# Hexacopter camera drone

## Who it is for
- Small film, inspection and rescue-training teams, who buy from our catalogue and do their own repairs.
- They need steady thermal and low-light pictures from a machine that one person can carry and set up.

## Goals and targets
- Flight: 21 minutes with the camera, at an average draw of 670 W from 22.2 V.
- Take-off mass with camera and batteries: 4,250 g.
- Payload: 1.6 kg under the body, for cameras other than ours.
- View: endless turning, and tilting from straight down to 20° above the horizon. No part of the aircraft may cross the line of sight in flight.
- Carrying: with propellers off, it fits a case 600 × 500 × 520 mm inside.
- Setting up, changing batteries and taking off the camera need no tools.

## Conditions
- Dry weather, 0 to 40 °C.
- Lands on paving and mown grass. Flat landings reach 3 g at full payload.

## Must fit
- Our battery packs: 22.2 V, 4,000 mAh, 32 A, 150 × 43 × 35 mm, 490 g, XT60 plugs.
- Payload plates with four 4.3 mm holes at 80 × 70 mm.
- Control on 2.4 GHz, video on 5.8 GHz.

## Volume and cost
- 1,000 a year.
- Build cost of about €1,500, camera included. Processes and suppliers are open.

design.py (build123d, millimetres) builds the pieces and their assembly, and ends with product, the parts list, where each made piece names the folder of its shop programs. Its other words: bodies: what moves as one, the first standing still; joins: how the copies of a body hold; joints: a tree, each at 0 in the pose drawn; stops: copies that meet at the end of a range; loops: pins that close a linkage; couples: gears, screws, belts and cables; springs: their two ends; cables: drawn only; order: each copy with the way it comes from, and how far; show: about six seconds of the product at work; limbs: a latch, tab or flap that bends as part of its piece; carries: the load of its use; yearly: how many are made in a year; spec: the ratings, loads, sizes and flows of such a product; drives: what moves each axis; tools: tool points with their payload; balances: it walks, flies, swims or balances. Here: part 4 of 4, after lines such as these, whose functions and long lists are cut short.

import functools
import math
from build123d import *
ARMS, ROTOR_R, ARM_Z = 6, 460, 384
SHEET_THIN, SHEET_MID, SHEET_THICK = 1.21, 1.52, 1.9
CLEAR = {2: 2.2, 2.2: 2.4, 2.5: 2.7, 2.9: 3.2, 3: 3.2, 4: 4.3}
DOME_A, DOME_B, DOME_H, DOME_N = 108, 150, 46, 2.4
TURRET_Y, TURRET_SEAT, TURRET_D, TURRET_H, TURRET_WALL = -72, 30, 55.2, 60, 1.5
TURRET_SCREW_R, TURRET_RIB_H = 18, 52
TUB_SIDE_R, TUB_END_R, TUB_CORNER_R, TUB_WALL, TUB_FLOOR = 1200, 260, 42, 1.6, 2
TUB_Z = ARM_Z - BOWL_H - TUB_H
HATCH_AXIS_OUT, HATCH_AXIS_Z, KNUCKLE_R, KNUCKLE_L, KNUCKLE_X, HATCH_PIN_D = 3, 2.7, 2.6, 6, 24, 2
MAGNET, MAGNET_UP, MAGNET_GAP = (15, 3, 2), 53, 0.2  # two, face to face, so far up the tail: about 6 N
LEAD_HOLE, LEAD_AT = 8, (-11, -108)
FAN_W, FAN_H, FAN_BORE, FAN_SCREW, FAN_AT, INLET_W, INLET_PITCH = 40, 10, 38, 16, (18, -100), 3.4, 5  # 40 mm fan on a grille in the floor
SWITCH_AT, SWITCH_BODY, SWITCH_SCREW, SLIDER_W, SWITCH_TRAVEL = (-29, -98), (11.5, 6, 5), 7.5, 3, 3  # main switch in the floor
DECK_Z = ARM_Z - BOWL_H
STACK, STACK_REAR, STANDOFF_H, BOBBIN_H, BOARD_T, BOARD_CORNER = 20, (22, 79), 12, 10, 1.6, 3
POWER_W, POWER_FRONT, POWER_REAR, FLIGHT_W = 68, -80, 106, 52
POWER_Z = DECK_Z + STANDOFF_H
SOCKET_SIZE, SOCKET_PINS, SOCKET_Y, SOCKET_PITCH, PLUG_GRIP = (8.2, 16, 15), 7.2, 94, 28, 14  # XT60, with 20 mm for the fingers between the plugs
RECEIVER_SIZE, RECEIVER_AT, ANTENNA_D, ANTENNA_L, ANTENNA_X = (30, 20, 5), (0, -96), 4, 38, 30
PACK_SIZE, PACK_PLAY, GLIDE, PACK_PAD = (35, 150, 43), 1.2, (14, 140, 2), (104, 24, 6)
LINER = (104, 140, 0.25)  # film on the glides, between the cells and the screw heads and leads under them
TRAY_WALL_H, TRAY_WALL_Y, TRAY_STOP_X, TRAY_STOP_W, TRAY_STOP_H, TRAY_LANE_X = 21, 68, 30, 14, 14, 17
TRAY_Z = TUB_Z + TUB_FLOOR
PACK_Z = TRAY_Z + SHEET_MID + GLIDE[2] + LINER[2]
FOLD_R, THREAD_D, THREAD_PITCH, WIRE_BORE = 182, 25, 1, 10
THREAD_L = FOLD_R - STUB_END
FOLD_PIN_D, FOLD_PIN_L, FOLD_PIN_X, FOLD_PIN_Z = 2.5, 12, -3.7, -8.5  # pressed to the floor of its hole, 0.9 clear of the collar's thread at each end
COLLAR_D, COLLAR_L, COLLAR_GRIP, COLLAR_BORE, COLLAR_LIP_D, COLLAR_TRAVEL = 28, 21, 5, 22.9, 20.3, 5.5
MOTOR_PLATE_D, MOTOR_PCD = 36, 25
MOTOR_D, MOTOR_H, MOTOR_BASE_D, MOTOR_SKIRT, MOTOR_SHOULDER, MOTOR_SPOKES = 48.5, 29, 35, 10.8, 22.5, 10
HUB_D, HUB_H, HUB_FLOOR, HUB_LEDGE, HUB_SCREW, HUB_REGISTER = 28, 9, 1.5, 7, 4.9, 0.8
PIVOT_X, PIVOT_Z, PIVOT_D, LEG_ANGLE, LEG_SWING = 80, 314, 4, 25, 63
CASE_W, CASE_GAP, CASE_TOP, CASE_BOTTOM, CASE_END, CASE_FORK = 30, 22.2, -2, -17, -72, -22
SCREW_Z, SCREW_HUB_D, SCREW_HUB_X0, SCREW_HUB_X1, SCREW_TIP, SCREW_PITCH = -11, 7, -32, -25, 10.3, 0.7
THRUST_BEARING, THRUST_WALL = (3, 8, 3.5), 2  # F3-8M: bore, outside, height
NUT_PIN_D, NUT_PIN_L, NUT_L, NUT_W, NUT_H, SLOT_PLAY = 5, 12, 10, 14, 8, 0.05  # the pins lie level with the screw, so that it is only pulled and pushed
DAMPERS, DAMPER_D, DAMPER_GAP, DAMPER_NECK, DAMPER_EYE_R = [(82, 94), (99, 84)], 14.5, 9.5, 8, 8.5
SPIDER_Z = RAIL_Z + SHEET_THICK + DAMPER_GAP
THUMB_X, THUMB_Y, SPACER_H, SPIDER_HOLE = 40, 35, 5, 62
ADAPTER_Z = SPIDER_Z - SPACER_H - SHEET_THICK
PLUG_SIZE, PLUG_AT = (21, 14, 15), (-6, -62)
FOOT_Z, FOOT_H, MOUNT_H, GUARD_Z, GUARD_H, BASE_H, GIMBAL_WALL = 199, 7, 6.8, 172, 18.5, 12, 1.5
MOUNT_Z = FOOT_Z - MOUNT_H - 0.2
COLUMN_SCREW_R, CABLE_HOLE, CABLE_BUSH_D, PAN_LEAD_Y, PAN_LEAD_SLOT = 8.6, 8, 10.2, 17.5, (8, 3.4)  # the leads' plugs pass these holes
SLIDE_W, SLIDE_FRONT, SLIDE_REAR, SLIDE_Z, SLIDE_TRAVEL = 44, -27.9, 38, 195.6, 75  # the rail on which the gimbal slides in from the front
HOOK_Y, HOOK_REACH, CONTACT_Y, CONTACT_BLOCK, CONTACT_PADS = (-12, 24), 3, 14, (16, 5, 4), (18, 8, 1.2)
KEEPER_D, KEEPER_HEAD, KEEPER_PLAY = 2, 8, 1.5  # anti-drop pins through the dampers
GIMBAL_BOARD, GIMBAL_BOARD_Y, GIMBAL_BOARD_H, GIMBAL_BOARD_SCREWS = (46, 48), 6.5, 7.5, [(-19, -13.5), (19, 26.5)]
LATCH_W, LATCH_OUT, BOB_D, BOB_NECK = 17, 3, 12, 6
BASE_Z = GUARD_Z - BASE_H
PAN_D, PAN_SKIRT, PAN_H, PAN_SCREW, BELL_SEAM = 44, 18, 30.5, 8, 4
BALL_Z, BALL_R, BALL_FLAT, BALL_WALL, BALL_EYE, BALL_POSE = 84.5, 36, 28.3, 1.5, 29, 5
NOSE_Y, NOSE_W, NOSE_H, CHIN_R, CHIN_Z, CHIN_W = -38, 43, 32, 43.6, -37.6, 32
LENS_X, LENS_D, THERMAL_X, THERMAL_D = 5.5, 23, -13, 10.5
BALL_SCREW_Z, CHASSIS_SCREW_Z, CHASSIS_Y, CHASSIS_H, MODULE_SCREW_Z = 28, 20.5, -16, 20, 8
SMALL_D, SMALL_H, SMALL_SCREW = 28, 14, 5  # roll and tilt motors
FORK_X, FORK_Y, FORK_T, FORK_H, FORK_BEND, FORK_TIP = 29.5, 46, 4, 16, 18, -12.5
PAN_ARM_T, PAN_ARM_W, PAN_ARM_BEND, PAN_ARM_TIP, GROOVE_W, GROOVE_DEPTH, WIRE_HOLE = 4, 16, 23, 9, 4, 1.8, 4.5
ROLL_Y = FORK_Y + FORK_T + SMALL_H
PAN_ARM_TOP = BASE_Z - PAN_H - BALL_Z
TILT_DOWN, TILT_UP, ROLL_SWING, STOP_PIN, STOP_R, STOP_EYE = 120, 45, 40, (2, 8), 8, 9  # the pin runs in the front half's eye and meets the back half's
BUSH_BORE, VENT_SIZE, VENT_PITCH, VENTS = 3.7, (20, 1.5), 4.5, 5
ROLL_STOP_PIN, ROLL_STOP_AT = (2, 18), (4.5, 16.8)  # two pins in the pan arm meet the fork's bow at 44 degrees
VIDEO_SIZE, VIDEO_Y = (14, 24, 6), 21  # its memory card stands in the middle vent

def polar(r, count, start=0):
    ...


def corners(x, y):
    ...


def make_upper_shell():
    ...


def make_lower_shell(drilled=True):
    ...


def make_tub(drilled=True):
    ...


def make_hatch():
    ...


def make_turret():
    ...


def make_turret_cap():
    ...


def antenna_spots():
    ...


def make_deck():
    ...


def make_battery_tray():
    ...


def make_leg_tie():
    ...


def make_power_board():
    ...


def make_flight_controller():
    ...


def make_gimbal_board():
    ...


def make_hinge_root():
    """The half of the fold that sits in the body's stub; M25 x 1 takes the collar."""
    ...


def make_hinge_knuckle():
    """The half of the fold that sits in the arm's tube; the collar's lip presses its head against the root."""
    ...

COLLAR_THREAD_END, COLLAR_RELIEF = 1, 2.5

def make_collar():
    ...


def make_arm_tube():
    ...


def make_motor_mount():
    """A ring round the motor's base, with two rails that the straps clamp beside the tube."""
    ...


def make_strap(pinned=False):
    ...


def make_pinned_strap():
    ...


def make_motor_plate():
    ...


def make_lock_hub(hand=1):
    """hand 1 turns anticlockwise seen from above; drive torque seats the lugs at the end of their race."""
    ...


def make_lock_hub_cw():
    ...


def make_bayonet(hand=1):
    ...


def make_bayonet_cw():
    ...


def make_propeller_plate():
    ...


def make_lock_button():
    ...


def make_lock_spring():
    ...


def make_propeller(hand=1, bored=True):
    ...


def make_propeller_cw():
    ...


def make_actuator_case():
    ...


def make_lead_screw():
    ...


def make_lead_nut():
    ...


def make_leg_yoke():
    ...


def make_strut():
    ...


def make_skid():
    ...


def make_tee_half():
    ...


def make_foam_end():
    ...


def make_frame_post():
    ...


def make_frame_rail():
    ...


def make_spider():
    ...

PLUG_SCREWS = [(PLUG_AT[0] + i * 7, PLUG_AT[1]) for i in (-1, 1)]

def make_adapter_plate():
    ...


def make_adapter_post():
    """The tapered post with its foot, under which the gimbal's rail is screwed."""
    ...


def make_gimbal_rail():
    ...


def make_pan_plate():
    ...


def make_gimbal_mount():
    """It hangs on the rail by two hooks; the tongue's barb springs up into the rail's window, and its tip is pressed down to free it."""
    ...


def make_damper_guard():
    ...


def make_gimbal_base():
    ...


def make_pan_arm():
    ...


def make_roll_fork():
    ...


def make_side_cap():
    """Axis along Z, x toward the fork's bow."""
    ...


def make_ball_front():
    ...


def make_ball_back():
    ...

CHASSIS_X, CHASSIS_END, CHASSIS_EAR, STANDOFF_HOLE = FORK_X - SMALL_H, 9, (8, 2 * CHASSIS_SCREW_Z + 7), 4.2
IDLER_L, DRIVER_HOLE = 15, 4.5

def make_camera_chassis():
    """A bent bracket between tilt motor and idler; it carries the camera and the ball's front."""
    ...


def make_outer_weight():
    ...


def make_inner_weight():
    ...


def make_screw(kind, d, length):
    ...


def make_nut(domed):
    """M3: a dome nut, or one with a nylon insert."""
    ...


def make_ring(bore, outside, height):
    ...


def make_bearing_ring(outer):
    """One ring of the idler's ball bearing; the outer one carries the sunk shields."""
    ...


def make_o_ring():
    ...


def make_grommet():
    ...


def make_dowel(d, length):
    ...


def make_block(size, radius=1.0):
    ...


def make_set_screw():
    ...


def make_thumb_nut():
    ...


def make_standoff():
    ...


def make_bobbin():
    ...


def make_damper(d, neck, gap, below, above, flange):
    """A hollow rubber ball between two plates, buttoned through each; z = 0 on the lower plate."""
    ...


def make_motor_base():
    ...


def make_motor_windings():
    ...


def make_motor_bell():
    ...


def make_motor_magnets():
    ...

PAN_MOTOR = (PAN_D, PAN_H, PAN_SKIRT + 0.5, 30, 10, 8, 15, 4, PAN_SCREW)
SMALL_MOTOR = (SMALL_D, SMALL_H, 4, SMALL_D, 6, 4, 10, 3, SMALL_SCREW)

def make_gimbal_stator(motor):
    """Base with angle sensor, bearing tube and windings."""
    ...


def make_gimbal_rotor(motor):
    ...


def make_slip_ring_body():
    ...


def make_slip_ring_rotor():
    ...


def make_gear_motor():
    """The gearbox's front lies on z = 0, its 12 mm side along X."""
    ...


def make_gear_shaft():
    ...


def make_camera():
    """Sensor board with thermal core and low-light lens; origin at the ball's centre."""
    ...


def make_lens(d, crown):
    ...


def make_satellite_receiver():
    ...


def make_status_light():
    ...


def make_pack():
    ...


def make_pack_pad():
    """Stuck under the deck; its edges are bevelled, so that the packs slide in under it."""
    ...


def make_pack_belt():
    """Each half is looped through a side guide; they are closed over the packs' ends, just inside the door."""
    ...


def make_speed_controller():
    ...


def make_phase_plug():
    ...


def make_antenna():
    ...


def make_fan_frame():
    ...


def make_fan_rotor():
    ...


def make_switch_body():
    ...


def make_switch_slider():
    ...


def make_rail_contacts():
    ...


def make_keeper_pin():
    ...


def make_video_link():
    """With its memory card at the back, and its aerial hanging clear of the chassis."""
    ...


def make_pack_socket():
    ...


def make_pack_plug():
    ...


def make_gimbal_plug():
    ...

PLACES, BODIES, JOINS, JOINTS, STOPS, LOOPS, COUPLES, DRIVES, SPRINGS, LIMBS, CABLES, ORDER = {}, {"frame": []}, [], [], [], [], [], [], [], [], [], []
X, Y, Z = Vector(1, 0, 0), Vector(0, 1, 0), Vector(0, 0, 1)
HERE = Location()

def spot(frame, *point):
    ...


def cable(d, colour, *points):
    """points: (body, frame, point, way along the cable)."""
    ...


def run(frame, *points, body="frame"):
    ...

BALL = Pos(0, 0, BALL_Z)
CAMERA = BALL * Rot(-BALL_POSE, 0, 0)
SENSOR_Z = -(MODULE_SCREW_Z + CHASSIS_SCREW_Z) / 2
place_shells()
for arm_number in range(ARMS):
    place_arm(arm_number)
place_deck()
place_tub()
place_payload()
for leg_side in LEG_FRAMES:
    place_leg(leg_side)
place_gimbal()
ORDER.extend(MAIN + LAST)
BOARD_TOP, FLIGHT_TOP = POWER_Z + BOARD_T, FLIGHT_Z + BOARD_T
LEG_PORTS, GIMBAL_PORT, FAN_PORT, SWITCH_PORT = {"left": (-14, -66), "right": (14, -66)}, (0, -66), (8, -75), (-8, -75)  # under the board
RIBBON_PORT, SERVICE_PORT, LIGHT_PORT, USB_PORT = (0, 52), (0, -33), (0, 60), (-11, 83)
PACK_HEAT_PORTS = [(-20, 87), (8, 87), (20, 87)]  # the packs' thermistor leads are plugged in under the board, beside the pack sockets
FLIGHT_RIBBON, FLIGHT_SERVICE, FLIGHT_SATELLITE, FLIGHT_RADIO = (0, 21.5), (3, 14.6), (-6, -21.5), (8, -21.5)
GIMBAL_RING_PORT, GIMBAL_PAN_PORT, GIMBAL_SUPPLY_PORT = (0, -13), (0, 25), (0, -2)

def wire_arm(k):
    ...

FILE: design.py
def wire_body():
    for i in (-1, 0, 1):  # each pack's leads hang in a bow under their plug, so that it can be pulled
        for j, colour in ((-1, "red"), (1, "black")):
            x, y, low = i * SOCKET_PITCH, SOCKET_Y + j * SOCKET_PINS / 2, PACK_Z + 18 - 2.5 * j
            cable(3.5, colour, *run(HERE, ((x + 9 * j, PACK_SIZE[1] / 2, low), Y), ((x + 3 * j, y - 2, low + 5), (-0.4 * j, 0.6, 1)), ((x, y, POWER_Z - SOCKET_SIZE[2] - PLUG_GRIP), Z)))
        x, y = PACK_HEAT_PORTS[i + 1]
        cable(1.2, "grey", *run(HERE, ((x, PACK_SIZE[1] / 2, POWER_Z - 27), Y), ((x, y, POWER_Z - 15), Z), ((x, y, POWER_Z), Z)))
    for side, i in (("right", 1), ("left", -1)):
        px, py = LEG_PORTS[side]
        for j, colour in ((-1, "red"), (1, "black")):
            x, lane = i * (TRAY_LANE_X + 0.7 * j), TRAY_Z + SHEET_MID + 0.8
            cable(1, colour, *run(HERE, ((x, -4 * j, PIVOT_Z + SCREW_Z + 0.9), Z), ((x, -4 * j, lane - 4), Z), ((x, -4 * j - 4, lane), -Y), ((x, -74, lane), -Y), ((x, -78, lane + 4), Z), ((x, -78, 325), Z),
                                  ((x, -95, 333), -Y), ((x, -108, 343), Z), ((x, -95, 353), Y), ((px + i * j, -78, 361), (0, 1, 0.5)), ((px + i * j, py, POWER_Z), Z)))
    floor = TUB_Z + TUB_FLOOR
    for start, (px, py) in (((FAN_AT[0] - 10, FAN_AT[1], floor + FAN_H), FAN_PORT), ((*SWITCH_AT, floor + SWITCH_BODY[2]), SWITCH_PORT)):
        cable(1.2, "grey", *run(HERE, (start, Z), ((px * 1.2, -116, 341), Z), ((px, -100, 354), Y), ((px, py - 6, 359), (0, 1, 0.6)), ((px, py, POWER_Z), Z)))
    plug = ADAPTER_Z + SHEET_THICK
    cable(3, "black", *run(HERE, ((*GIMBAL_PORT, POWER_Z), -Z), ((0, -78, 361), (0, -1, -0.3)), ((0, -104, 355), (0, -1, -0.3)), ((-3, -115, 341), -Z), ((*LEAD_AT, TUB_Z + 8), -Z), ((*LEAD_AT, TUB_Z - 2), -Z),
                           ((LEAD_AT[0] - 1, LEAD_AT[1] + 17, plug + 3), Y), ((PLUG_AT[0] - 3, PLUG_AT[1] - PLUG_SIZE[1] / 2, plug + 6), Y)))
    for x in (-0.7, 0.7):  # one lead for 12 V and commands, one for the return and replies
        cable(1.2, "grey", *run(HERE, ((x - 3, PLUG_AT[1] + PLUG_SIZE[1] / 2, plug + 2.5), Y), ((x, -20, plug + 2.5), Y), ((x, -4.5, plug + 6), Y), ((x, 0, plug + 1.5), -Z),
                                ((x, 0, FOOT_Z + 40), -Z), ((x, CONTACT_Y, SLIDE_Z + CONTACT_BLOCK[2]), -Z)))
        cable(1.2, "grey", *run(HERE, ((x, CONTACT_Y, MOUNT_Z + GIMBAL_WALL), -Z), ((x, CONTACT_Y, MOUNT_Z - 1), -Z), ((x, GIMBAL_SUPPLY_PORT[1], GUARD_Z), -Z),
                                ((x, GIMBAL_SUPPLY_PORT[1], BASE_Z + GIMBAL_BOARD_H + BOARD_T), -Z), body="gimbal"))
    for x, y in antenna_spots():
        cable(1.1, "grey", *run(HERE, ((math.copysign(RECEIVER_SIZE[0] / 2, x), y, DECK_Z + 3), (x, 0, 0.3 * ANTENNA_X)), ((x * 0.87, y, DECK_Z + 7), (x, 0, 0)), ((x, y, DECK_Z + 2), -Z)))
    cable(1.2, "grey", *run(HERE, ((*FLIGHT_SERVICE, FLIGHT_TOP), Z), ((2, 4, FLIGHT_TOP + 10), -Y), ((1, -24, FLIGHT_TOP + 10), -Y), ((*SERVICE_PORT, FLIGHT_TOP), -Z), ((*SERVICE_PORT, BOARD_TOP), -Z)))
    seat = ARM_Z + TURRET_SEAT
    cable(2.5, "grey", *run(HERE, ((0, TURRET_Y, seat + TURRET_RIB_H), -Z), ((0, TURRET_Y, seat - 3), -Z), ((-1, TURRET_Y + 10, seat - 13), Y), ((-5, -32, seat - 13), Y), ((*FLIGHT_SATELLITE, FLIGHT_TOP), -Z)))
    cable(1.5, "grey", *run(HERE, ((*RECEIVER_AT, DECK_Z + RECEIVER_SIZE[2]), Z), ((9, -80, 399), Y), ((9, -30, 399), Y), ((*FLIGHT_RADIO, FLIGHT_TOP), -Z)))
    cable(1.2, "grey", *run(HERE, ((*FLIGHT_RIBBON, FLIGHT_TOP), Z), ((0, 34, FLIGHT_TOP + 8), Y), ((*RIBBON_PORT, BOARD_TOP), -Z)))
    for j, colour in ((-1, "red"), (1, "black")):
        cable(1, colour, *run(HERE, ((j, DOME_B - 7.2, ARM_Z), -Y), ((j, POWER_REAR - 15, BOARD_TOP + 19), -Y), ((j, LIGHT_PORT[1] + 8, BOARD_TOP + 19), -Y), ((j, LIGHT_PORT[1], BOARD_TOP), -Z)))


def wire_gimbal():
    under, top, back, bend = BASE_Z + GIMBAL_BOARD_H, PAN_ARM_TOP - 0.9, ROLL_Y + PAN_ARM_T - 0.9, 3.3
    for x in (-1.05, 0, 1.05):  # the slip ring's 18 PTFE wires, AWG 36, lie in three twisted bundles and end in one plug
        cable(1, "grey", *run(HERE, ((x, 0, BASE_Z + GIMBAL_WALL + 1.5), Z), ((x, -3.2, under - 0.8), -Y), ((x, GIMBAL_RING_PORT[1] + 2, under - 0.5), -Y), body="gimbal"))
    cable(1.2, "grey", *run(HERE, ((0, GIMBAL_PAN_PORT[1] - 2, under - 0.6), -Y), ((0, PAN_LEAD_Y, under - 6), -Z), ((0, PAN_LEAD_Y, BASE_Z - PAN_SKIRT - 1), -Z), body="gimbal"))
    turn = ROLL_Y - PAN_ARM_BEND
    bow, side = FORK_Y + FORK_T - 0.9, FORK_X + FORK_T - 0.9
    for x, z in ((-1.05, None), (0, -0.55), (1.05, 0.55)):  # a bundle of four ends at the roll motor, and 3.3 V and one ground are looped through its encoder's pads; two of seven run on through its shaft to the camera
        down = run(BALL, ((x, 0, BASE_Z + GIMBAL_WALL - 19 - BALL_Z), -Z), ((x, 0, top + bend), -Z), ((x, bend, top), Y), ((x, turn, top), Y), ((x, back, top - back + turn), -Z), ((x, back, bend), -Z), body="pan arm")
        if z is None:
            cable(1, "grey", *down, *run(BALL, ((x, ROLL_Y - 0.3, 0), -Y), body="pan arm"))
            continue
        fork = run(BALL, ((0, bow + bend, z), -Y), ((bend, bow, z), X), ((FORK_X - FORK_BEND, bow, z), X), ((side, FORK_Y - FORK_BEND, z), -Y), ((side, bend, z), -Y), ((side - bend, 0, z), -X), body="fork")
        ball = run(CAMERA, ((CHASSIS_X - 3, 0, z), -X), ((6 + 2 * z, CHASSIS_Y + 9, 7), Z), ((6 + 2 * z, CHASSIS_Y, 15), -Y), ((6 + 2 * z, CHASSIS_Y - 3.4, 11), -Z), body="camera")
        cable(1, "grey", *down, *run(BALL, ((x, back - bend, 0), -Y), body="pan arm"), *fork, *ball)
    cable(1, "grey", *run(CAMERA, ((2, VIDEO_Y - VIDEO_SIZE[1] / 2, 0), -Y), ((CHASSIS_X - 5, 1.15, 0), X), ((CHASSIS_X + 0.3, 1.15, 0), X), body="camera"))
    cable(1, "grey", *run(CAMERA, ((4, VIDEO_Y - 8, VIDEO_SIZE[2] / 2), Z), ((9.5, 0, 15), -Y), ((9.5, CHASSIS_Y - 0.3, 15), -Y), ((9.5, CHASSIS_Y - 3.4, 11), -Z), body="camera"))
    cable(1, "grey", *run(CAMERA, ((2, CHASSIS_Y + 2, SENSOR_Z), Y), ((5.75, CHASSIS_Y + 5.75, -15), X), ((9.5, CHASSIS_Y + 2, -15), -Y), ((9.5, CHASSIS_Y - 0.3, -15), -Y),
                          ((9.5, CHASSIS_Y - 3.4, -11), Z), body="camera"))


for arm_number in range(ARMS):
    wire_arm(arm_number)
wire_body()
wire_gimbal()


def copies(piece, shape):
    return [shape.moved(place) for place in PLACES[piece]]


if __name__ == "__main__":
    assembly = Compound(children=[
        *copies("Upper shell", make_upper_shell()),  # Upper shell
        *copies("Lower shell", make_lower_shell()),  # Lower shell
        *copies("Tub", make_tub()),  # Tub
        *copies("Hatch", make_hatch()),  # Hatch
        *copies("Turret", make_turret()),  # Turret
        *copies("Turret cap", make_turret_cap()),  # Turret cap
        *copies("Deck", make_deck()),  # Deck
        *copies("Battery tray", make_battery_tray()),  # Battery tray
        *copies("Power board", make_power_board()),  # Power board
        *copies("Flight controller", make_flight_controller()),  # Flight controller
        *copies("Gimbal board", make_gimbal_board()),  # Gimbal board
        *copies("Hinge root", make_hinge_root()),  # Hinge root
        *copies("Hinge knuckle", make_hinge_knuckle()),  # Hinge knuckle
        *copies("Collar", make_collar()),  # Collar
        *copies("Arm tube", make_arm_tube()),  # Arm tube
        *copies("Motor mount black", make_motor_mount()),  # Motor mount black
        *copies("Motor mount orange", make_motor_mount()),  # Motor mount orange
        *copies("Strap black", make_strap()),  # Strap black
        *copies("Strap orange", make_strap()),  # Strap orange
        *copies("Pinned strap black", make_pinned_strap()),  # Pinned strap black
        *copies("Pinned strap orange", make_pinned_strap()),  # Pinned strap orange
        *copies("Motor plate", make_motor_plate()),  # Motor plate
        *copies("Lock hub ccw", make_lock_hub()),  # Lock hub ccw
        *copies("Lock hub cw", make_lock_hub_cw()),  # Lock hub cw
        *copies("Bayonet ccw", make_bayonet()),  # Bayonet ccw
        *copies("Bayonet cw", make_bayonet_cw()),  # Bayonet cw
        *copies("Propeller plate", make_propeller_plate()),  # Propeller plate
        *copies("Lock button", make_lock_button()),  # Lock button
        *copies("Lock spring", make_lock_spring()),  # Lock spring
        *copies("Propeller ccw", make_propeller()),  # Propeller ccw
        *copies("Propeller cw", make_propeller_cw()),  # Propeller cw
        *copies("Actuator case", make_actuator_case()),  # Actuator case
        *copies("Lead screw", make_lead_screw()),  # Lead screw
        *copies("Lead nut", make_lead_nut()),  # Lead nut
        *copies("Leg yoke", make_leg_yoke()),  # Leg yoke
        *copies("Leg tie", make_leg_tie()),  # Leg tie
        *copies("Strut", make_strut()),  # Strut
        *copies("Skid", make_skid()),  # Skid
        *copies("Tee half", make_tee_half()),  # Tee half
        *copies("Foam end", make_foam_end()),  # Foam end
        *copies("Frame post", make_frame_post()),  # Frame post
        *copies("Frame rail", make_frame_rail()),  # Frame rail
        *copies("Spider", make_spider()),  # Spider
        *copies("Adapter plate", make_adapter_plate()),  # Adapter plate
        *copies("Adapter post", make_adapter_post()),  # Adapter post
        *copies("Gimbal rail", make_gimbal_rail()),  # Gimbal rail
        *copies("Pan plate", make_pan_plate()),  # Pan plate
        *copies("Gimbal mount", make_gimbal_mount()),  # Gimbal mount
        *copies("Damper guard", make_damper_guard()),  # Damper guard
        *copies("Gimbal base", make_gimbal_base()),  # Gimbal base
        *copies("Pan arm", make_pan_arm()),  # Pan arm
        *copies("Roll fork", make_roll_fork()),  # Roll fork
        *copies("Side cap", make_side_cap()),  # Side cap
        *copies("Ball front", make_ball_front()),  # Ball front
        *copies("Ball back", make_ball_back()),  # Ball back
        *copies("Camera chassis", make_camera_chassis()),  # Camera chassis
        *copies("Outer weight", make_outer_weight()),  # Outer weight
        *copies("Inner weight", make_inner_weight()),  # Inner weight
        *copies("Button screw M2.5x5", make_screw("ISO7380", 2.5, 5)),  # Button screw M2.5x5
        *copies("Button screw M2.5x6", make_screw("ISO7380", 2.5, 6)),  # Button screw M2.5x6
        *copies("Button screw M3x12", make_screw("ISO7380", 3, 12)),  # Button screw M3x12
        *copies("Button screw M3x25", make_screw("ISO7380", 3, 25)),  # Button screw M3x25
        *copies("Button screw M3x30", make_screw("ISO7380", 3, 30)),  # Button screw M3x30
        *copies("Button screw M3x5", make_screw("ISO7380", 3, 5)),  # Button screw M3x5
        *copies("Button screw M3x6", make_screw("ISO7380", 3, 6)),  # Button screw M3x6
        *copies("Button screw M3x8", make_screw("ISO7380", 3, 8)),  # Button screw M3x8
        *copies("Button screw M4x16", make_screw("ISO7380", 4, 16)),  # Button screw M4x16
        *copies("Button screw M2.5x10", make_screw("ISO7380", 2.5, 10)),  # Button screw M2.5x10
        *copies("Pan screw M2x4", make_screw("ISO7045", 2, 4)),  # Pan screw M2x4
        *copies("Pan screw M2x5", make_screw("ISO7045", 2, 5)),  # Pan screw M2x5
        *copies("Pan screw M2x12", make_screw("ISO7045", 2, 12)),  # Pan screw M2x12
        *copies("Pan screw M2x6", make_screw("ISO7045", 2, 6)),  # Pan screw M2x6
        *copies("Tapping screw 2.2x4.5", make_screw("TAPPING", 2.2, 4.5)),  # Tapping screw 2.2x4.5
        *copies("Tapping screw 2.2x6.5", make_screw("TAPPING", 2.2, 6.5)),  # Tapping screw 2.2x6.5
        *copies("Tapping screw 2.2x9.5", make_screw("TAPPING", 2.2, 9.5)),  # Tapping screw 2.2x9.5
        *copies("Tapping screw 2.9x9.5", make_screw("TAPPING", 2.9, 9.5)),  # Tapping screw 2.9x9.5
        *copies("Dome nut M3", make_nut(True)),  # Dome nut M3
        *copies("Lock nut M3", make_nut(False)),  # Lock nut M3
        *copies("Thumb nut", make_thumb_nut()),  # Thumb nut
        *copies("Set screw M2", make_set_screw()),  # Set screw M2
        *copies("Fold pin", make_dowel(FOLD_PIN_D, FOLD_PIN_L)),  # Fold pin
        *copies("Pivot pin", make_dowel(PIVOT_D, CASE_W)),  # Pivot pin
        *copies("Nut pin", make_dowel(NUT_PIN_D, NUT_PIN_L)),  # Nut pin
        *copies("Stop pin", make_dowel(*STOP_PIN)),  # Stop pin
        *copies("Roll stop pin", make_dowel(*ROLL_STOP_PIN)),  # Roll stop pin
        *copies("Hatch pin", make_dowel(HATCH_PIN_D, 2 * KNUCKLE_L)),  # Hatch pin
        *copies("Magnet", make_block(MAGNET, 0.2)),  # Magnet
        *copies("Status light", make_status_light()),  # Status light
        *copies("Idler outer ring", make_bearing_ring(True)),  # Idler outer ring
        *copies("Idler inner ring", make_bearing_ring(False)),  # Idler inner ring
        *copies("Drag ring", make_o_ring()),  # Drag ring
        *copies("Wave washer", make_ring(CLEAR[4], 9, 0.5)),  # Wave washer
        *copies("Thrust seat", make_ring(3.2, THRUST_BEARING[1], THRUST_BEARING[2] - 1)),  # Thrust seat
        *copies("Thrust washer", make_ring(*THRUST_BEARING[:2], 1)),  # Thrust washer
        *copies("Motor pad", make_block((14, 10, CASE_TOP - SCREW_Z - 5))),  # Motor pad
        *copies("Pack pad", make_pack_pad()),  # Pack pad
        *copies("Pack belt", make_pack_belt()),  # Pack belt
        *copies("Grommet", make_grommet()),  # Grommet
        *copies("Cable tie", make_ring(3, 5.4, 2.5)),  # Cable tie
        *copies("Cable bush", make_ring(BUSH_BORE, WIRE_HOLE - 0.05, FORK_T - GROOVE_DEPTH)),  # Cable bush
        *copies("Gimbal sensor", make_block((7, 6, 2), 0.5)),  # Gimbal sensor
        *copies("Idler standoff", make_ring(3, STANDOFF_HOLE, IDLER_L)),  # Idler standoff
        *copies("Spacer", make_ring(4, 12, SPACER_H)),  # Spacer
        *copies("Standoff", make_standoff()),  # Standoff
        *copies("Soft mount", make_bobbin()),  # Soft mount

        *copies("Frame damper", make_damper(DAMPER_D, DAMPER_NECK, DAMPER_GAP, SHEET_THICK, SHEET_THICK, 12.5)),  # Frame damper
        *copies("Gimbal damper", make_damper(BOB_D, BOB_NECK, MOUNT_Z - GUARD_Z - GIMBAL_WALL, GIMBAL_WALL, GIMBAL_WALL, 9)),  # Gimbal damper
        *copies("Motor base", make_motor_base()),  # Motor base
        *copies("Motor windings", make_motor_windings()),  # Motor windings
        *copies("Motor bearing", make_ring(4, 9, 4)),  # Motor bearing
        *copies("Motor bell", make_motor_bell()),  # Motor bell
        *copies("Motor magnets", make_motor_magnets()),  # Motor magnets
        *copies("Gear motor", make_gear_motor()),  # Gear motor
        *copies("Gear motor shaft", make_gear_shaft()),  # Gear motor shaft
        *copies("Pan motor stator", make_gimbal_stator(PAN_MOTOR)),  # Pan motor stator
        *copies("Pan motor rotor", make_gimbal_rotor(PAN_MOTOR)),  # Pan motor rotor
        *copies("Pan motor bearing", make_ring(10, 15, 4)),  # Pan motor bearing
        *copies("Axis motor stator", make_gimbal_stator(SMALL_MOTOR)),  # Axis motor stator
        *copies("Axis motor rotor", make_gimbal_rotor(SMALL_MOTOR)),  # Axis motor rotor
        *copies("Axis motor bearing", make_ring(6, 10, 3)),  # Axis motor bearing
        *copies("Slip ring body", make_slip_ring_body()),  # Slip ring body
        *copies("Slip ring rotor", make_slip_ring_rotor()),  # Slip ring rotor
        *copies("Camera", make_camera()),  # Camera
        *copies("Camera lens", make_lens(14, 1.2)),  # Camera lens
        *copies("Thermal window", make_lens(8, 0.2)),  # Thermal window
        *copies("Video link", make_video_link()),  # Video link
        *copies("Speed controller", make_speed_controller()),  # Speed controller
        *copies("Phase plug", make_phase_plug()),  # Phase plug
        *copies("Antenna", make_antenna()),  # Antenna
        *copies("Fan frame", make_fan_frame()),  # Fan frame
        *copies("Fan rotor", make_fan_rotor()),  # Fan rotor
        *copies("Switch body", make_switch_body()),  # Switch body
        *copies("Switch slider", make_switch_slider()),  # Switch slider
        *copies("Radio receiver", make_block(RECEIVER_SIZE)),  # Radio receiver
        *copies("Satellite receiver", make_satellite_receiver()),  # Satellite receiver
        *copies("Pack", make_pack()),  # Pack
        *copies("Pack glide", make_block(GLIDE)),  # Pack glide
        *copies("Pack liner", make_block(LINER)),  # Pack liner
        *copies("Pack socket", make_pack_socket()),  # Pack socket
        *copies("Pack plug", make_pack_plug()),  # Pack plug
        *copies("Gimbal plug", make_gimbal_plug()),  # Gimbal plug
        *copies("Rail contacts", make_rail_contacts()),  # Rail contacts
        *copies("Gimbal contacts", make_block(CONTACT_PADS)),  # Gimbal contacts
        *copies("Anti-drop pin", make_keeper_pin()),  # Anti-drop pin
        *copies("Anti-drop washer", make_ring(KEEPER_D - 0.04, KEEPER_HEAD, 1)),  # Anti-drop washer
    ])


def thread(male, d, pitch, start, end):
    return {"male": male, "d": d, "pitch": pitch, "from": list(start), "to": list(end)}


def tapped(d, spots, z0, z1):
    return [thread(False, d, {2: 0.4, 2.5: 0.45, 3: 0.5, 4: 0.7}[d], (x, y, z0), (x, y, z1)) for x, y in spots]


CARBON, GLOSS, MATT, BLACK, ORANGE = "#202022 plastic", "#0e0e10 plastic", "#232325 plastic", "#1c1c1e anodised", "#d8481e anodised"
ROTOR_MOTOR = "brushless outrunner motor 4108, 340 KV, 25.2 V, 24 A, shaft 4 in two 684 bearings, register 28 H7 on the bell"
LEG_MOTOR = "micro metal gear motor N20, 12 V, 200 rpm"
THRUST_UNIT = "miniature thrust ball bearing F3-8M, 3 x 8 x 3.5"
PAN_UNIT = "brushless gimbal motor 3805, 12 V, hollow shaft in two 6700 bearings, with magnetic encoder"
AXIS_UNIT = "brushless gimbal motor 2204, 12 V, hollow shaft in two MR106 bearings, with magnetic encoder"
SLIP_RING = "capsule slip ring 7.6 mm, 18 ways, 1 A"
FAN_UNIT = "axial fan 40 x 40 x 10, 12 V, 1.2 W, 14 m3/h"
SWITCH_UNIT = "miniature slide switch with detent, 30 V, 0.5 A, two M2 ears"
CAMERA_UNIT = "dual camera module, thermal 160 x 120 and low-light 1080p, 12 V, 3 W"
SPIN = {f"rotor {k + 1}": 1 for k in range(ARMS)}

product = {
    "name": "Hexacopter camera drone",
    "yearly": 1000,
    "pieces": {
        "Upper shell": {"folder": "upper_shell", "material": "PA6-GF30", "finish": CARBON},
        "Lower shell": {"folder": "lower_shell", "material": "PA6-GF30", "finish": CARBON},
        "Tub": {"folder": "tub", "material": "PC-ABS", "finish": CARBON},
        "Hatch": {"folder": "hatch", "material": "PC-ABS", "finish": CARBON},
        "Turret": {"folder": "turret", "material": "ASA", "finish": GLOSS},
        "Turret cap": {"folder": "turret_cap", "material": "ASA", "finish": GLOSS},
        "Deck": {"folder": "deck", "material": "aluminium 5052-H32", "finish": "aluminium"},
        "Battery tray": {"folder": "battery_tray", "material": "aluminium 5052-H32", "finish": "aluminium"},
        "Power board": {"folder": "power_board", "material": "FR4", "finish": "green plastic"},
        "Flight controller": {"folder": "flight_controller", "material": "FR4", "finish": "green plastic"},
        "Gimbal board": {"folder": "gimbal_board", "material": "FR4", "finish": "green plastic"},
        "Hinge root": {"folder": "hinge_root", "material": "aluminium 6061-T6", "finish": BLACK, "threads": [thread(True, THREAD_D, THREAD_PITCH, (-THREAD_L, 0, 0), (0, 0, 0))]},
        "Hinge knuckle": {"folder": "hinge_knuckle", "material": "aluminium 6061-T6", "finish": BLACK},
        "Collar": {"folder": "collar", "material": "aluminium 6061-T6", "finish": BLACK, "threads": [thread(False, THREAD_D, THREAD_PITCH, (-COLLAR_GRIP, 0, 0), (COLLAR_THREAD_END, 0, 0))]},
        "Arm tube": {"bought": "roll-wrapped carbon fibre tube 20 x 17, twill, cut to length and cross-drilled", "material": "carbon fibre", "finish": CARBON, "grams": 32},
        "Motor mount black": {"folder": "motor_mount", "material": "aluminium 6061-T6", "finish": BLACK},
        "Motor mount orange": {"folder": "motor_mount", "material": "aluminium 6061-T6", "finish": ORANGE},
        "Strap black": {"folder": "strap", "material": "aluminium 5052-H32", "finish": BLACK},
        "Strap orange": {"folder": "strap", "material": "aluminium 5052-H32", "finish": ORANGE},
        "Pinned strap black": {"folder": "pinned_strap", "material": "aluminium 5052-H32", "finish": BLACK},
        "Pinned strap orange": {"folder": "pinned_strap", "material": "aluminium 5052-H32", "finish": ORANGE},
        "Motor plate": {"folder": "motor_plate", "material": "aluminium 5052-H32", "finish": BLACK},
        "Lock hub ccw": {"folder": "lock_hub", "material": "aluminium 6061-T6", "finish": BLACK},
        "Lock hub cw": {"folder": "lock_hub_cw", "material": "aluminium 6061-T6", "finish": BLACK},
        "Bayonet ccw": {"folder": "bayonet", "material": "aluminium 6061-T6", "finish": BLACK},
        "Bayonet cw": {"folder": "bayonet_cw", "material": "aluminium 6061-T6", "finish": BLACK},
        "Propeller plate": {"folder": "propeller_plate", "material": "aluminium 5052-H32", "finish": BLACK},
        "Lock button": {"folder": "lock_button", "material": "aluminium 6061-T6", "finish": BLACK},
        "Lock spring": {"folder": "lock_spring", "material": "stainless steel 304", "finish": "steel"},
        "Propeller ccw": {"folder": "propeller", "material": "PA6-GF30", "finish": CARBON},
        "Propeller cw": {"folder": "propeller_cw", "material": "PA6-GF30", "finish": CARBON},
        "Actuator case": {"folder": "actuator_case", "material": "aluminium 7075-T6", "finish": BLACK},
        "Lead screw": {"folder": "lead_screw", "material": "stainless steel 303", "finish": "steel", "threads": [thread(True, 4, SCREW_PITCH, (CASE_FORK, 0, 0), (SCREW_TIP, 0, 0))]},
        "Lead nut": {"folder": "lead_nut", "material": "brass C360", "finish": "brass", "threads": [thread(False, 4, SCREW_PITCH, (-NUT_L / 2, 0, SCREW_Z), (NUT_L / 2, 0, SCREW_Z))]},
        "Leg yoke": {"folder": "leg_yoke", "material": "aluminium 7075-T6", "finish": BLACK},
        "Leg tie": {"folder": "leg_tie", "material": "aluminium 5052-H32", "finish": BLACK},
        "Strut": {"bought": "roll-wrapped carbon fibre tube 20 x 18, twill, cut to length and cross-drilled", "material": "carbon fibre", "finish": CARBON, "grams": 28},
        "Skid": {"folder": "skid", "material": "aluminium 6061-T6", "finish": "#a39c94 anodised"},
        "Tee half": {"folder": "tee_half", "material": "PA6-GF30", "finish": MATT},
        "Foam end": {"folder": "foam_end", "material": "foam", "finish": MATT},
        "Frame post": {"folder": "frame_post", "material": "aluminium 6061-T6", "finish": BLACK},
        "Frame rail": {"folder": "frame_rail", "material": "aluminium 5052-H32", "finish": BLACK},
        "Spider": {"folder": "spider", "material": "aluminium 5052-H32", "finish": BLACK},
        "Adapter plate": {"folder": "adapter_plate", "material": "aluminium 5052-H32", "finish": BLACK},
        "Adapter post": {"folder": "adapter_post", "material": "PA6-GF30", "finish": MATT},
        "Gimbal rail": {"folder": "gimbal_rail", "material": "aluminium 5052-H32", "finish": BLACK},
        "Pan plate": {"folder": "pan_plate", "material": "aluminium 5052-H32", "finish": "aluminium"},
        "Gimbal mount": {"folder": "gimbal_mount", "material": "PA6-GF30", "finish": MATT},
        "Damper guard": {"folder": "damper_guard", "material": "PC-ABS", "finish": MATT},
        "Gimbal base": {"folder": "gimbal_base", "material": "PC-ABS", "finish": MATT},
        "Pan arm": {"folder": "pan_arm", "material": "aluminium 6061-T6", "finish": BLACK},
        "Roll fork": {"folder": "roll_fork", "material": "aluminium 6061-T6", "finish": BLACK},
        "Side cap": {"folder": "side_cap", "material": "PC-ABS", "finish": MATT},
        "Ball front": {"folder": "ball_front", "material": "PC-ABS", "finish": MATT},
        "Ball back": {"folder": "ball_back", "material": "PC-ABS", "finish": MATT},
        "Camera chassis": {"folder": "camera_chassis", "material": "aluminium 5052-H32", "finish": "aluminium"},
        "Outer weight": {"folder": "outer_weight", "material": "brass C360", "finish": "brass"},
        "Inner weight": {"folder": "inner_weight", "material": "brass C360", "finish": "brass"},
        "Button screw M2.5x5": {"bought": "ISO7380 M2.5x5", "finish": "blackened steel"},
        "Button screw M2.5x6": {"bought": "ISO7380 M2.5x6", "finish": "blackened steel"},
        "Button screw M3x12": {"bought": "ISO7380 M3x12", "finish": "blackened steel"},
        "Button screw M3x25": {"bought": "ISO7380 M3x25", "finish": "blackened steel"},
        "Button screw M3x30": {"bought": "ISO7380 M3x30", "finish": "blackened steel"},
        "Button screw M3x5": {"bought": "ISO7380 M3x5", "finish": "blackened steel"},
        "Button screw M3x6": {"bought": "ISO7380 M3x6", "finish": "blackened steel"},
        "Button screw M3x8": {"bought": "ISO7380 M3x8", "finish": "blackened steel"},
        "Button screw M4x16": {"bought": "ISO7380 M4x16", "finish": "blackened steel"},
        "Button screw M2.5x10": {"bought": "ISO7380 M2.5x10", "finish": "blackened steel"},
        "Pan screw M2x4": {"bought": "ISO7045 M2x4", "finish": "blackened steel"},
        "Pan screw M2x5": {"bought": "ISO7045 M2x5", "finish": "blackened steel"},
        "Pan screw M2x12": {"bought": "ISO7045 M2x12", "finish": "blackened steel"},
        "Pan screw M2x6": {"bought": "ISO7045 M2x6", "finish": "blackened steel"},
        "Tapping screw 2.2x4.5": {"bought": "TAPPING 2.2x4.5", "finish": "blackened steel"},
        "Tapping screw 2.2x6.5": {"bought": "TAPPING 2.2x6.5", "finish": "blackened steel"},
        "Tapping screw 2.2x9.5": {"bought": "TAPPING 2.2x9.5", "finish": "blackened steel"},
        "Tapping screw 2.9x9.5": {"bought": "TAPPING 2.9x9.5", "finish": "blackened steel"},
        "Dome nut M3": {"bought": "DIN1587 M3", "finish": "blackened steel"},
        "Lock nut M3": {"bought": "ISO10511 M3", "finish": "blackened steel"},
        "Thumb nut": {"bought": "knurled thumb nut M4, 16 across, aluminium", "material": "aluminium", "finish": BLACK, "grams": 2.5, "threads": tapped(4, [(0, 0)], 0, 9.2)},
        "Set screw M2": {"bought": "ISO4026 M2x2.5"},
        "Fold pin": {"bought": "ISO2338 2.5x12"},
        "Pivot pin": {"bought": "ISO2338 4x30"},
        "Nut pin": {"bought": "hardened dowel pin 5 m6 x 12, steel, ISO 8734", "material": "hardened steel, 60 HRC", "finish": "ground steel", "grams": 1.8},
        "Stop pin": {"bought": "ISO2338 2x8"},
        "Roll stop pin": {"bought": "ISO2338 2x18"},
        "Hatch pin": {"bought": "ISO2338 2x12"},
        "Magnet": {"bought": "neodymium block magnet 15 x 3 x 2, N42", "material": "neodymium", "finish": "steel", "grams": 0.7},
        "Status light": {"bought": "LED 5"},
        "Idler outer ring": {"bought": "BEARING 683"},
        "Idler inner ring": {"bought": "BEARING 683"},
        "Drag ring": {"bought": "ORING 20.1x1.6"},
        "Wave washer": {"bought": "DIN137 M4", "finish": "blackened steel"},
        "Thrust seat": {"bought": THRUST_UNIT, "material": "bearing steel", "finish": "steel", "grams": 0.5},
        "Thrust washer": {"bought": THRUST_UNIT, "material": "bearing steel", "finish": "steel", "grams": 0.3},
        "Motor pad": {"bought": "self-adhesive foam pad 14 x 10 x 6, squeezed to 4", "material": "foam", "finish": "black foam", "grams": 0.1},
        "Pack pad": {"bought": "self-adhesive foam strip 24 x 6, bevelled edges, 104 long", "material": "foam", "finish": "black foam", "grams": 1.5},
        "Pack belt": {"bought": "two-part hook-and-loop strap 12 mm, with looped ends", "material": "fabric", "finish": "black fabric", "grams": 2},
        "Grommet": {"bought": "split rubber grommet for an 8 mm hole, bore 3, 2 mm panel", "material": "rubber", "finish": "black rubber", "grams": 0.4},
        "Cable tie": {"bought": "cable tie 2.5 x 100, drawn tight and cut off", "material": "PA6", "finish": "black plastic", "grams": 0.1},
        "Cable bush": {"bought": "nylon cable bush 3.7 x 4.45 x 2.2", "material": "PA6", "finish": "white plastic", "grams": 0.02},
        "Gimbal sensor": {"bought": "inertial sensor module, 6 axes, I2C, 3.3 V", "material": "FR4", "finish": "blue plastic", "grams": 0.3},
        "Idler standoff": {"bought": "STANDOFF M3x15"},
        "Spacer": {"bought": "round threaded spacer M4, 12 x 5, aluminium", "material": "aluminium", "finish": BLACK, "grams": 1.3, "threads": tapped(4, [(0, 0)], 0, SPACER_H)},
        "Standoff": {"bought": "hexagon standoff M3 x 12, female-female, 5.5 across flats, aluminium", "material": "aluminium", "finish": "aluminium", "grams": 0.7, "threads": tapped(3, [(0, 0)], 0, STANDOFF_H)},
        "Soft mount": {"bought": "vibration mount M3, 7 x 10, stud and tapped hole", "material": "steel and rubber", "finish": "black rubber", "grams": 1.2, "threads": [thread(True, 3, 0.5, (0, 0, 0), (0, 0, -6)), *tapped(3, [(0, 0)], BOBBIN_H, BOBBIN_H - 4.5)]},
        "Frame damper": {"bought": "gimbal damper ball 14.5, neck 8, 300 g", "material": "silicone", "finish": "black rubber", "grams": 1.6},
        "Gimbal damper": {"bought": "gimbal damper 12 x 18.5, neck 6, 100 g", "material": "silicone", "finish": "black rubber", "grams": 1.4},
        "Motor base": {"bought": ROTOR_MOTOR, "material": "aluminium", "finish": "#77787a paint", "grams": 16, "threads": tapped(3, polar(MOTOR_PCD / 2, 4), 0, 5)},
        "Motor windings": {"bought": ROTOR_MOTOR, "material": "copper on silicon steel", "finish": "copper", "grams": 46},
        "Motor bearing": {"bought": ROTOR_MOTOR, "material": "steel", "finish": "steel", "grams": 1},
        "Motor bell": {"bought": ROTOR_MOTOR, "material": "aluminium and steel", "finish": "#55565a paint", "grams": 14, "threads": tapped(2.5, corners(HUB_SCREW, HUB_SCREW), MOTOR_H, MOTOR_H - 4.5)},
        "Motor magnets": {"bought": ROTOR_MOTOR, "material": "steel and neodymium", "finish": BLACK, "grams": 32},
        "Gear motor": {"bought": LEG_MOTOR, "material": "steel", "finish": "zinc steel", "grams": 8.5},
        "Gear motor shaft": {"bought": LEG_MOTOR, "material": "steel", "finish": "steel", "grams": 1.5},
        "Pan motor stator": {"bought": PAN_UNIT, "material": "aluminium and copper", "finish": BLACK, "grams": 24, "threads": tapped(2, corners(PAN_SCREW, PAN_SCREW), 0, 3.2)},
        "Pan motor rotor": {"bought": PAN_UNIT, "material": "aluminium and neodymium", "finish": BLACK, "grams": 18, "threads": tapped(2, corners(SMALL_SCREW, SMALL_SCREW), PAN_H, PAN_H - 2.8)},
        "Pan motor bearing": {"bought": PAN_UNIT, "material": "steel", "finish": "steel", "grams": 1.5},
        "Axis motor stator": {"bought": AXIS_UNIT, "material": "aluminium and copper", "finish": BLACK, "grams": 13, "threads": tapped(2, corners(SMALL_SCREW, SMALL_SCREW), 0, 3.2)},
        "Axis motor rotor": {"bought": AXIS_UNIT, "material": "aluminium and neodymium", "finish": BLACK, "grams": 9, "threads": tapped(2, corners(SMALL_SCREW, SMALL_SCREW), SMALL_H, SMALL_H - 2.8)},
        "Axis motor bearing": {"bought": AXIS_UNIT, "material": "steel", "finish": "steel", "grams": 0.7},
        "Slip ring body": {"bought": SLIP_RING, "material": "plastic", "finish": "black plastic", "grams": 2},
        "Slip ring rotor": {"bought": SLIP_RING, "material": "plastic", "finish": "brass", "grams": 1},
        "Camera": {"bought": CAMERA_UNIT, "material": "plastic and glass", "finish": MATT, "grams": 22, "threads": [thread(False, 2, 0.4, (0, CHASSIS_Y - SHEET_THIN, z), (0, CHASSIS_Y - SHEET_THIN - 3.5, z)) for z in (-MODULE_SCREW_Z, MODULE_SCREW_Z)]},
        "Camera lens": {"bought": CAMERA_UNIT, "material": "glass", "finish": "#3b2350 plastic", "grams": 1},
        "Thermal window": {"bought": CAMERA_UNIT, "material": "glass", "finish": "#4a4a4e plastic", "grams": 0.3},
        "Video link": {"bought": "video transmitter and recorder module 5.8 GHz, 12 V, 2 W, with aerial and microSD slot", "material": "FR4", "finish": "green plastic", "grams": 4},
        "Speed controller": {"bought": "brushless speed controller 6S, 25.2 V, 35 A, with three 3.5 mm bullet sockets", "material": "FR4", "finish": "black plastic", "grams": 16},
        "Phase plug": {"bought": "bullet plug 3.5 mm, 40 A, with a sleeve in its phase's colour", "material": "brass", "finish": "brass", "grams": 0.5},
        "Antenna": {"bought": "sleeve dipole aerial 2.4 GHz, with coaxial lead and U.FL plug", "material": "plastic", "finish": "black plastic", "grams": 1},
        "Fan frame": {"bought": FAN_UNIT, "material": "plastic", "finish": "black plastic", "grams": 8},
        "Fan rotor": {"bought": FAN_UNIT, "material": "plastic", "finish": "black plastic", "grams": 5},
        "Switch body": {"bought": SWITCH_UNIT, "material": "steel", "finish": "zinc steel", "grams": 1, "threads": tapped(2, [(-SWITCH_SCREW, 0), (SWITCH_SCREW, 0)], 0, 1.5)},
        "Switch slider": {"bought": SWITCH_UNIT, "material": "plastic", "finish": "black plastic", "grams": 0.1},
        "Radio receiver": {"bought": "radio receiver module 2.4 GHz, 16 channels, 5 V", "material": "FR4", "finish": "blue plastic", "grams": 6},
        "Satellite receiver": {"bought": "satellite receiver module with patch antenna and compass, 5 V", "material": "FR4", "finish": "green plastic", "grams": 16},
        "Pack": {"bought": "lithium polymer pack 6S, 22.2 V, 4000 mAh, 8C, with balance lead and thermistor", "material": "lithium polymer", "finish": "#30343a plastic", "grams": 490},
        "Pack glide": {"bought": "felt strip 14 x 2, adhesive on both faces, 140 long", "material": "felt", "finish": "black fabric", "grams": 1},
        "Pack liner": {"bought": "polyester insulating film 0.25, cut to 104 x 140", "material": "PET", "finish": "black plastic", "grams": 5},
        "Pack socket": {"bought": "XT60 board socket, 60 A", "material": "PA6 and brass", "finish": "yellow plastic", "grams": 3.5},
        "Pack plug": {"bought": "XT60H cable plug with grip, 60 A", "material": "PA6 and brass", "finish": "yellow plastic", "grams": 3.5},
        "Gimbal plug": {"bought": "keyed 6-pole connector, 3 A, screw flange", "material": "PA6 and brass", "finish": MATT, "grams": 5, "threads": tapped(2, [(x - PLUG_AT[0], 0) for x, y in PLUG_SCREWS], 0, 5)},
        "Rail contacts": {"bought": "spring-pin connector, 6 poles, pitch 2.54, 2 A", "material": "PA6 and brass", "finish": "black plastic", "grams": 0.6},
        "Gimbal contacts": {"bought": "gold pad target for a spring-pin connector, 6 poles, pitch 2.54, 2 A", "material": "FR4", "finish": "brass", "grams": 0.4},
        "Anti-drop pin": {"bought": "gimbal anti-drop pin 2 x 29, head 8, nylon", "material": "PA6", "finish": "black plastic", "grams": 0.2},
        "Anti-drop washer": {"bought": "push-on retainer for a 2 mm pin, 8 across, spring steel", "material": "spring steel", "finish": "blackened steel", "grams": 0.1},
    },
    "bodies": BODIES, "joins": JOINS, "joints": JOINTS, "stops": STOPS, "loops": LOOPS, "couples": COUPLES, "springs": SPRINGS, "limbs": LIMBS, "drives": DRIVES, "order": ORDER,
    "cables": CABLES,
    "balances": True,
    "carries": [{"on": ["Spider-1"], "newtons": 16}],
    "tools": [{"on": "Camera-1", "at": spot(CAMERA, LENS_X, NOSE_Y, 0), "payload_kg": 0}, {"on": "Spider-1", "at": [0, 0, SPIDER_Z], "payload_kg": 1.6}],
    "show": [{"move": {name: 720 for name in SPIN}, "seconds": 1, "steady": True},
             {"move": {**{name: 2880 for name in SPIN}, "left leg": LEG_SWING, "right leg": LEG_SWING}, "seconds": 1.5, "steady": True},
             {"move": {**{name: 5040 for name in SPIN}, "pan": 180, "tilt": -90, "roll": 20}, "seconds": 1.5, "steady": True},
             {"move": {**{name: 7200 for name in SPIN}, "pan": 360, "tilt": 0, "roll": -20}, "seconds": 1.5, "steady": True},
             {"move": {**{name: 9000 for name in SPIN}, "left leg": 0, "right leg": 0, "roll": 0}, "seconds": 1.5, "steady": True}],
    "spec": {"grams": 4250, "volts": 22.2, "watts": 670, "run_hours": 0.35, "size": [None, None, 486],
             "loads": [{"on": "Motor mount black-1", "newtons": 22, "way": [0, 0, 1]}]},  # a rotor's greatest thrust; the glued shells carry it as one closed section
}
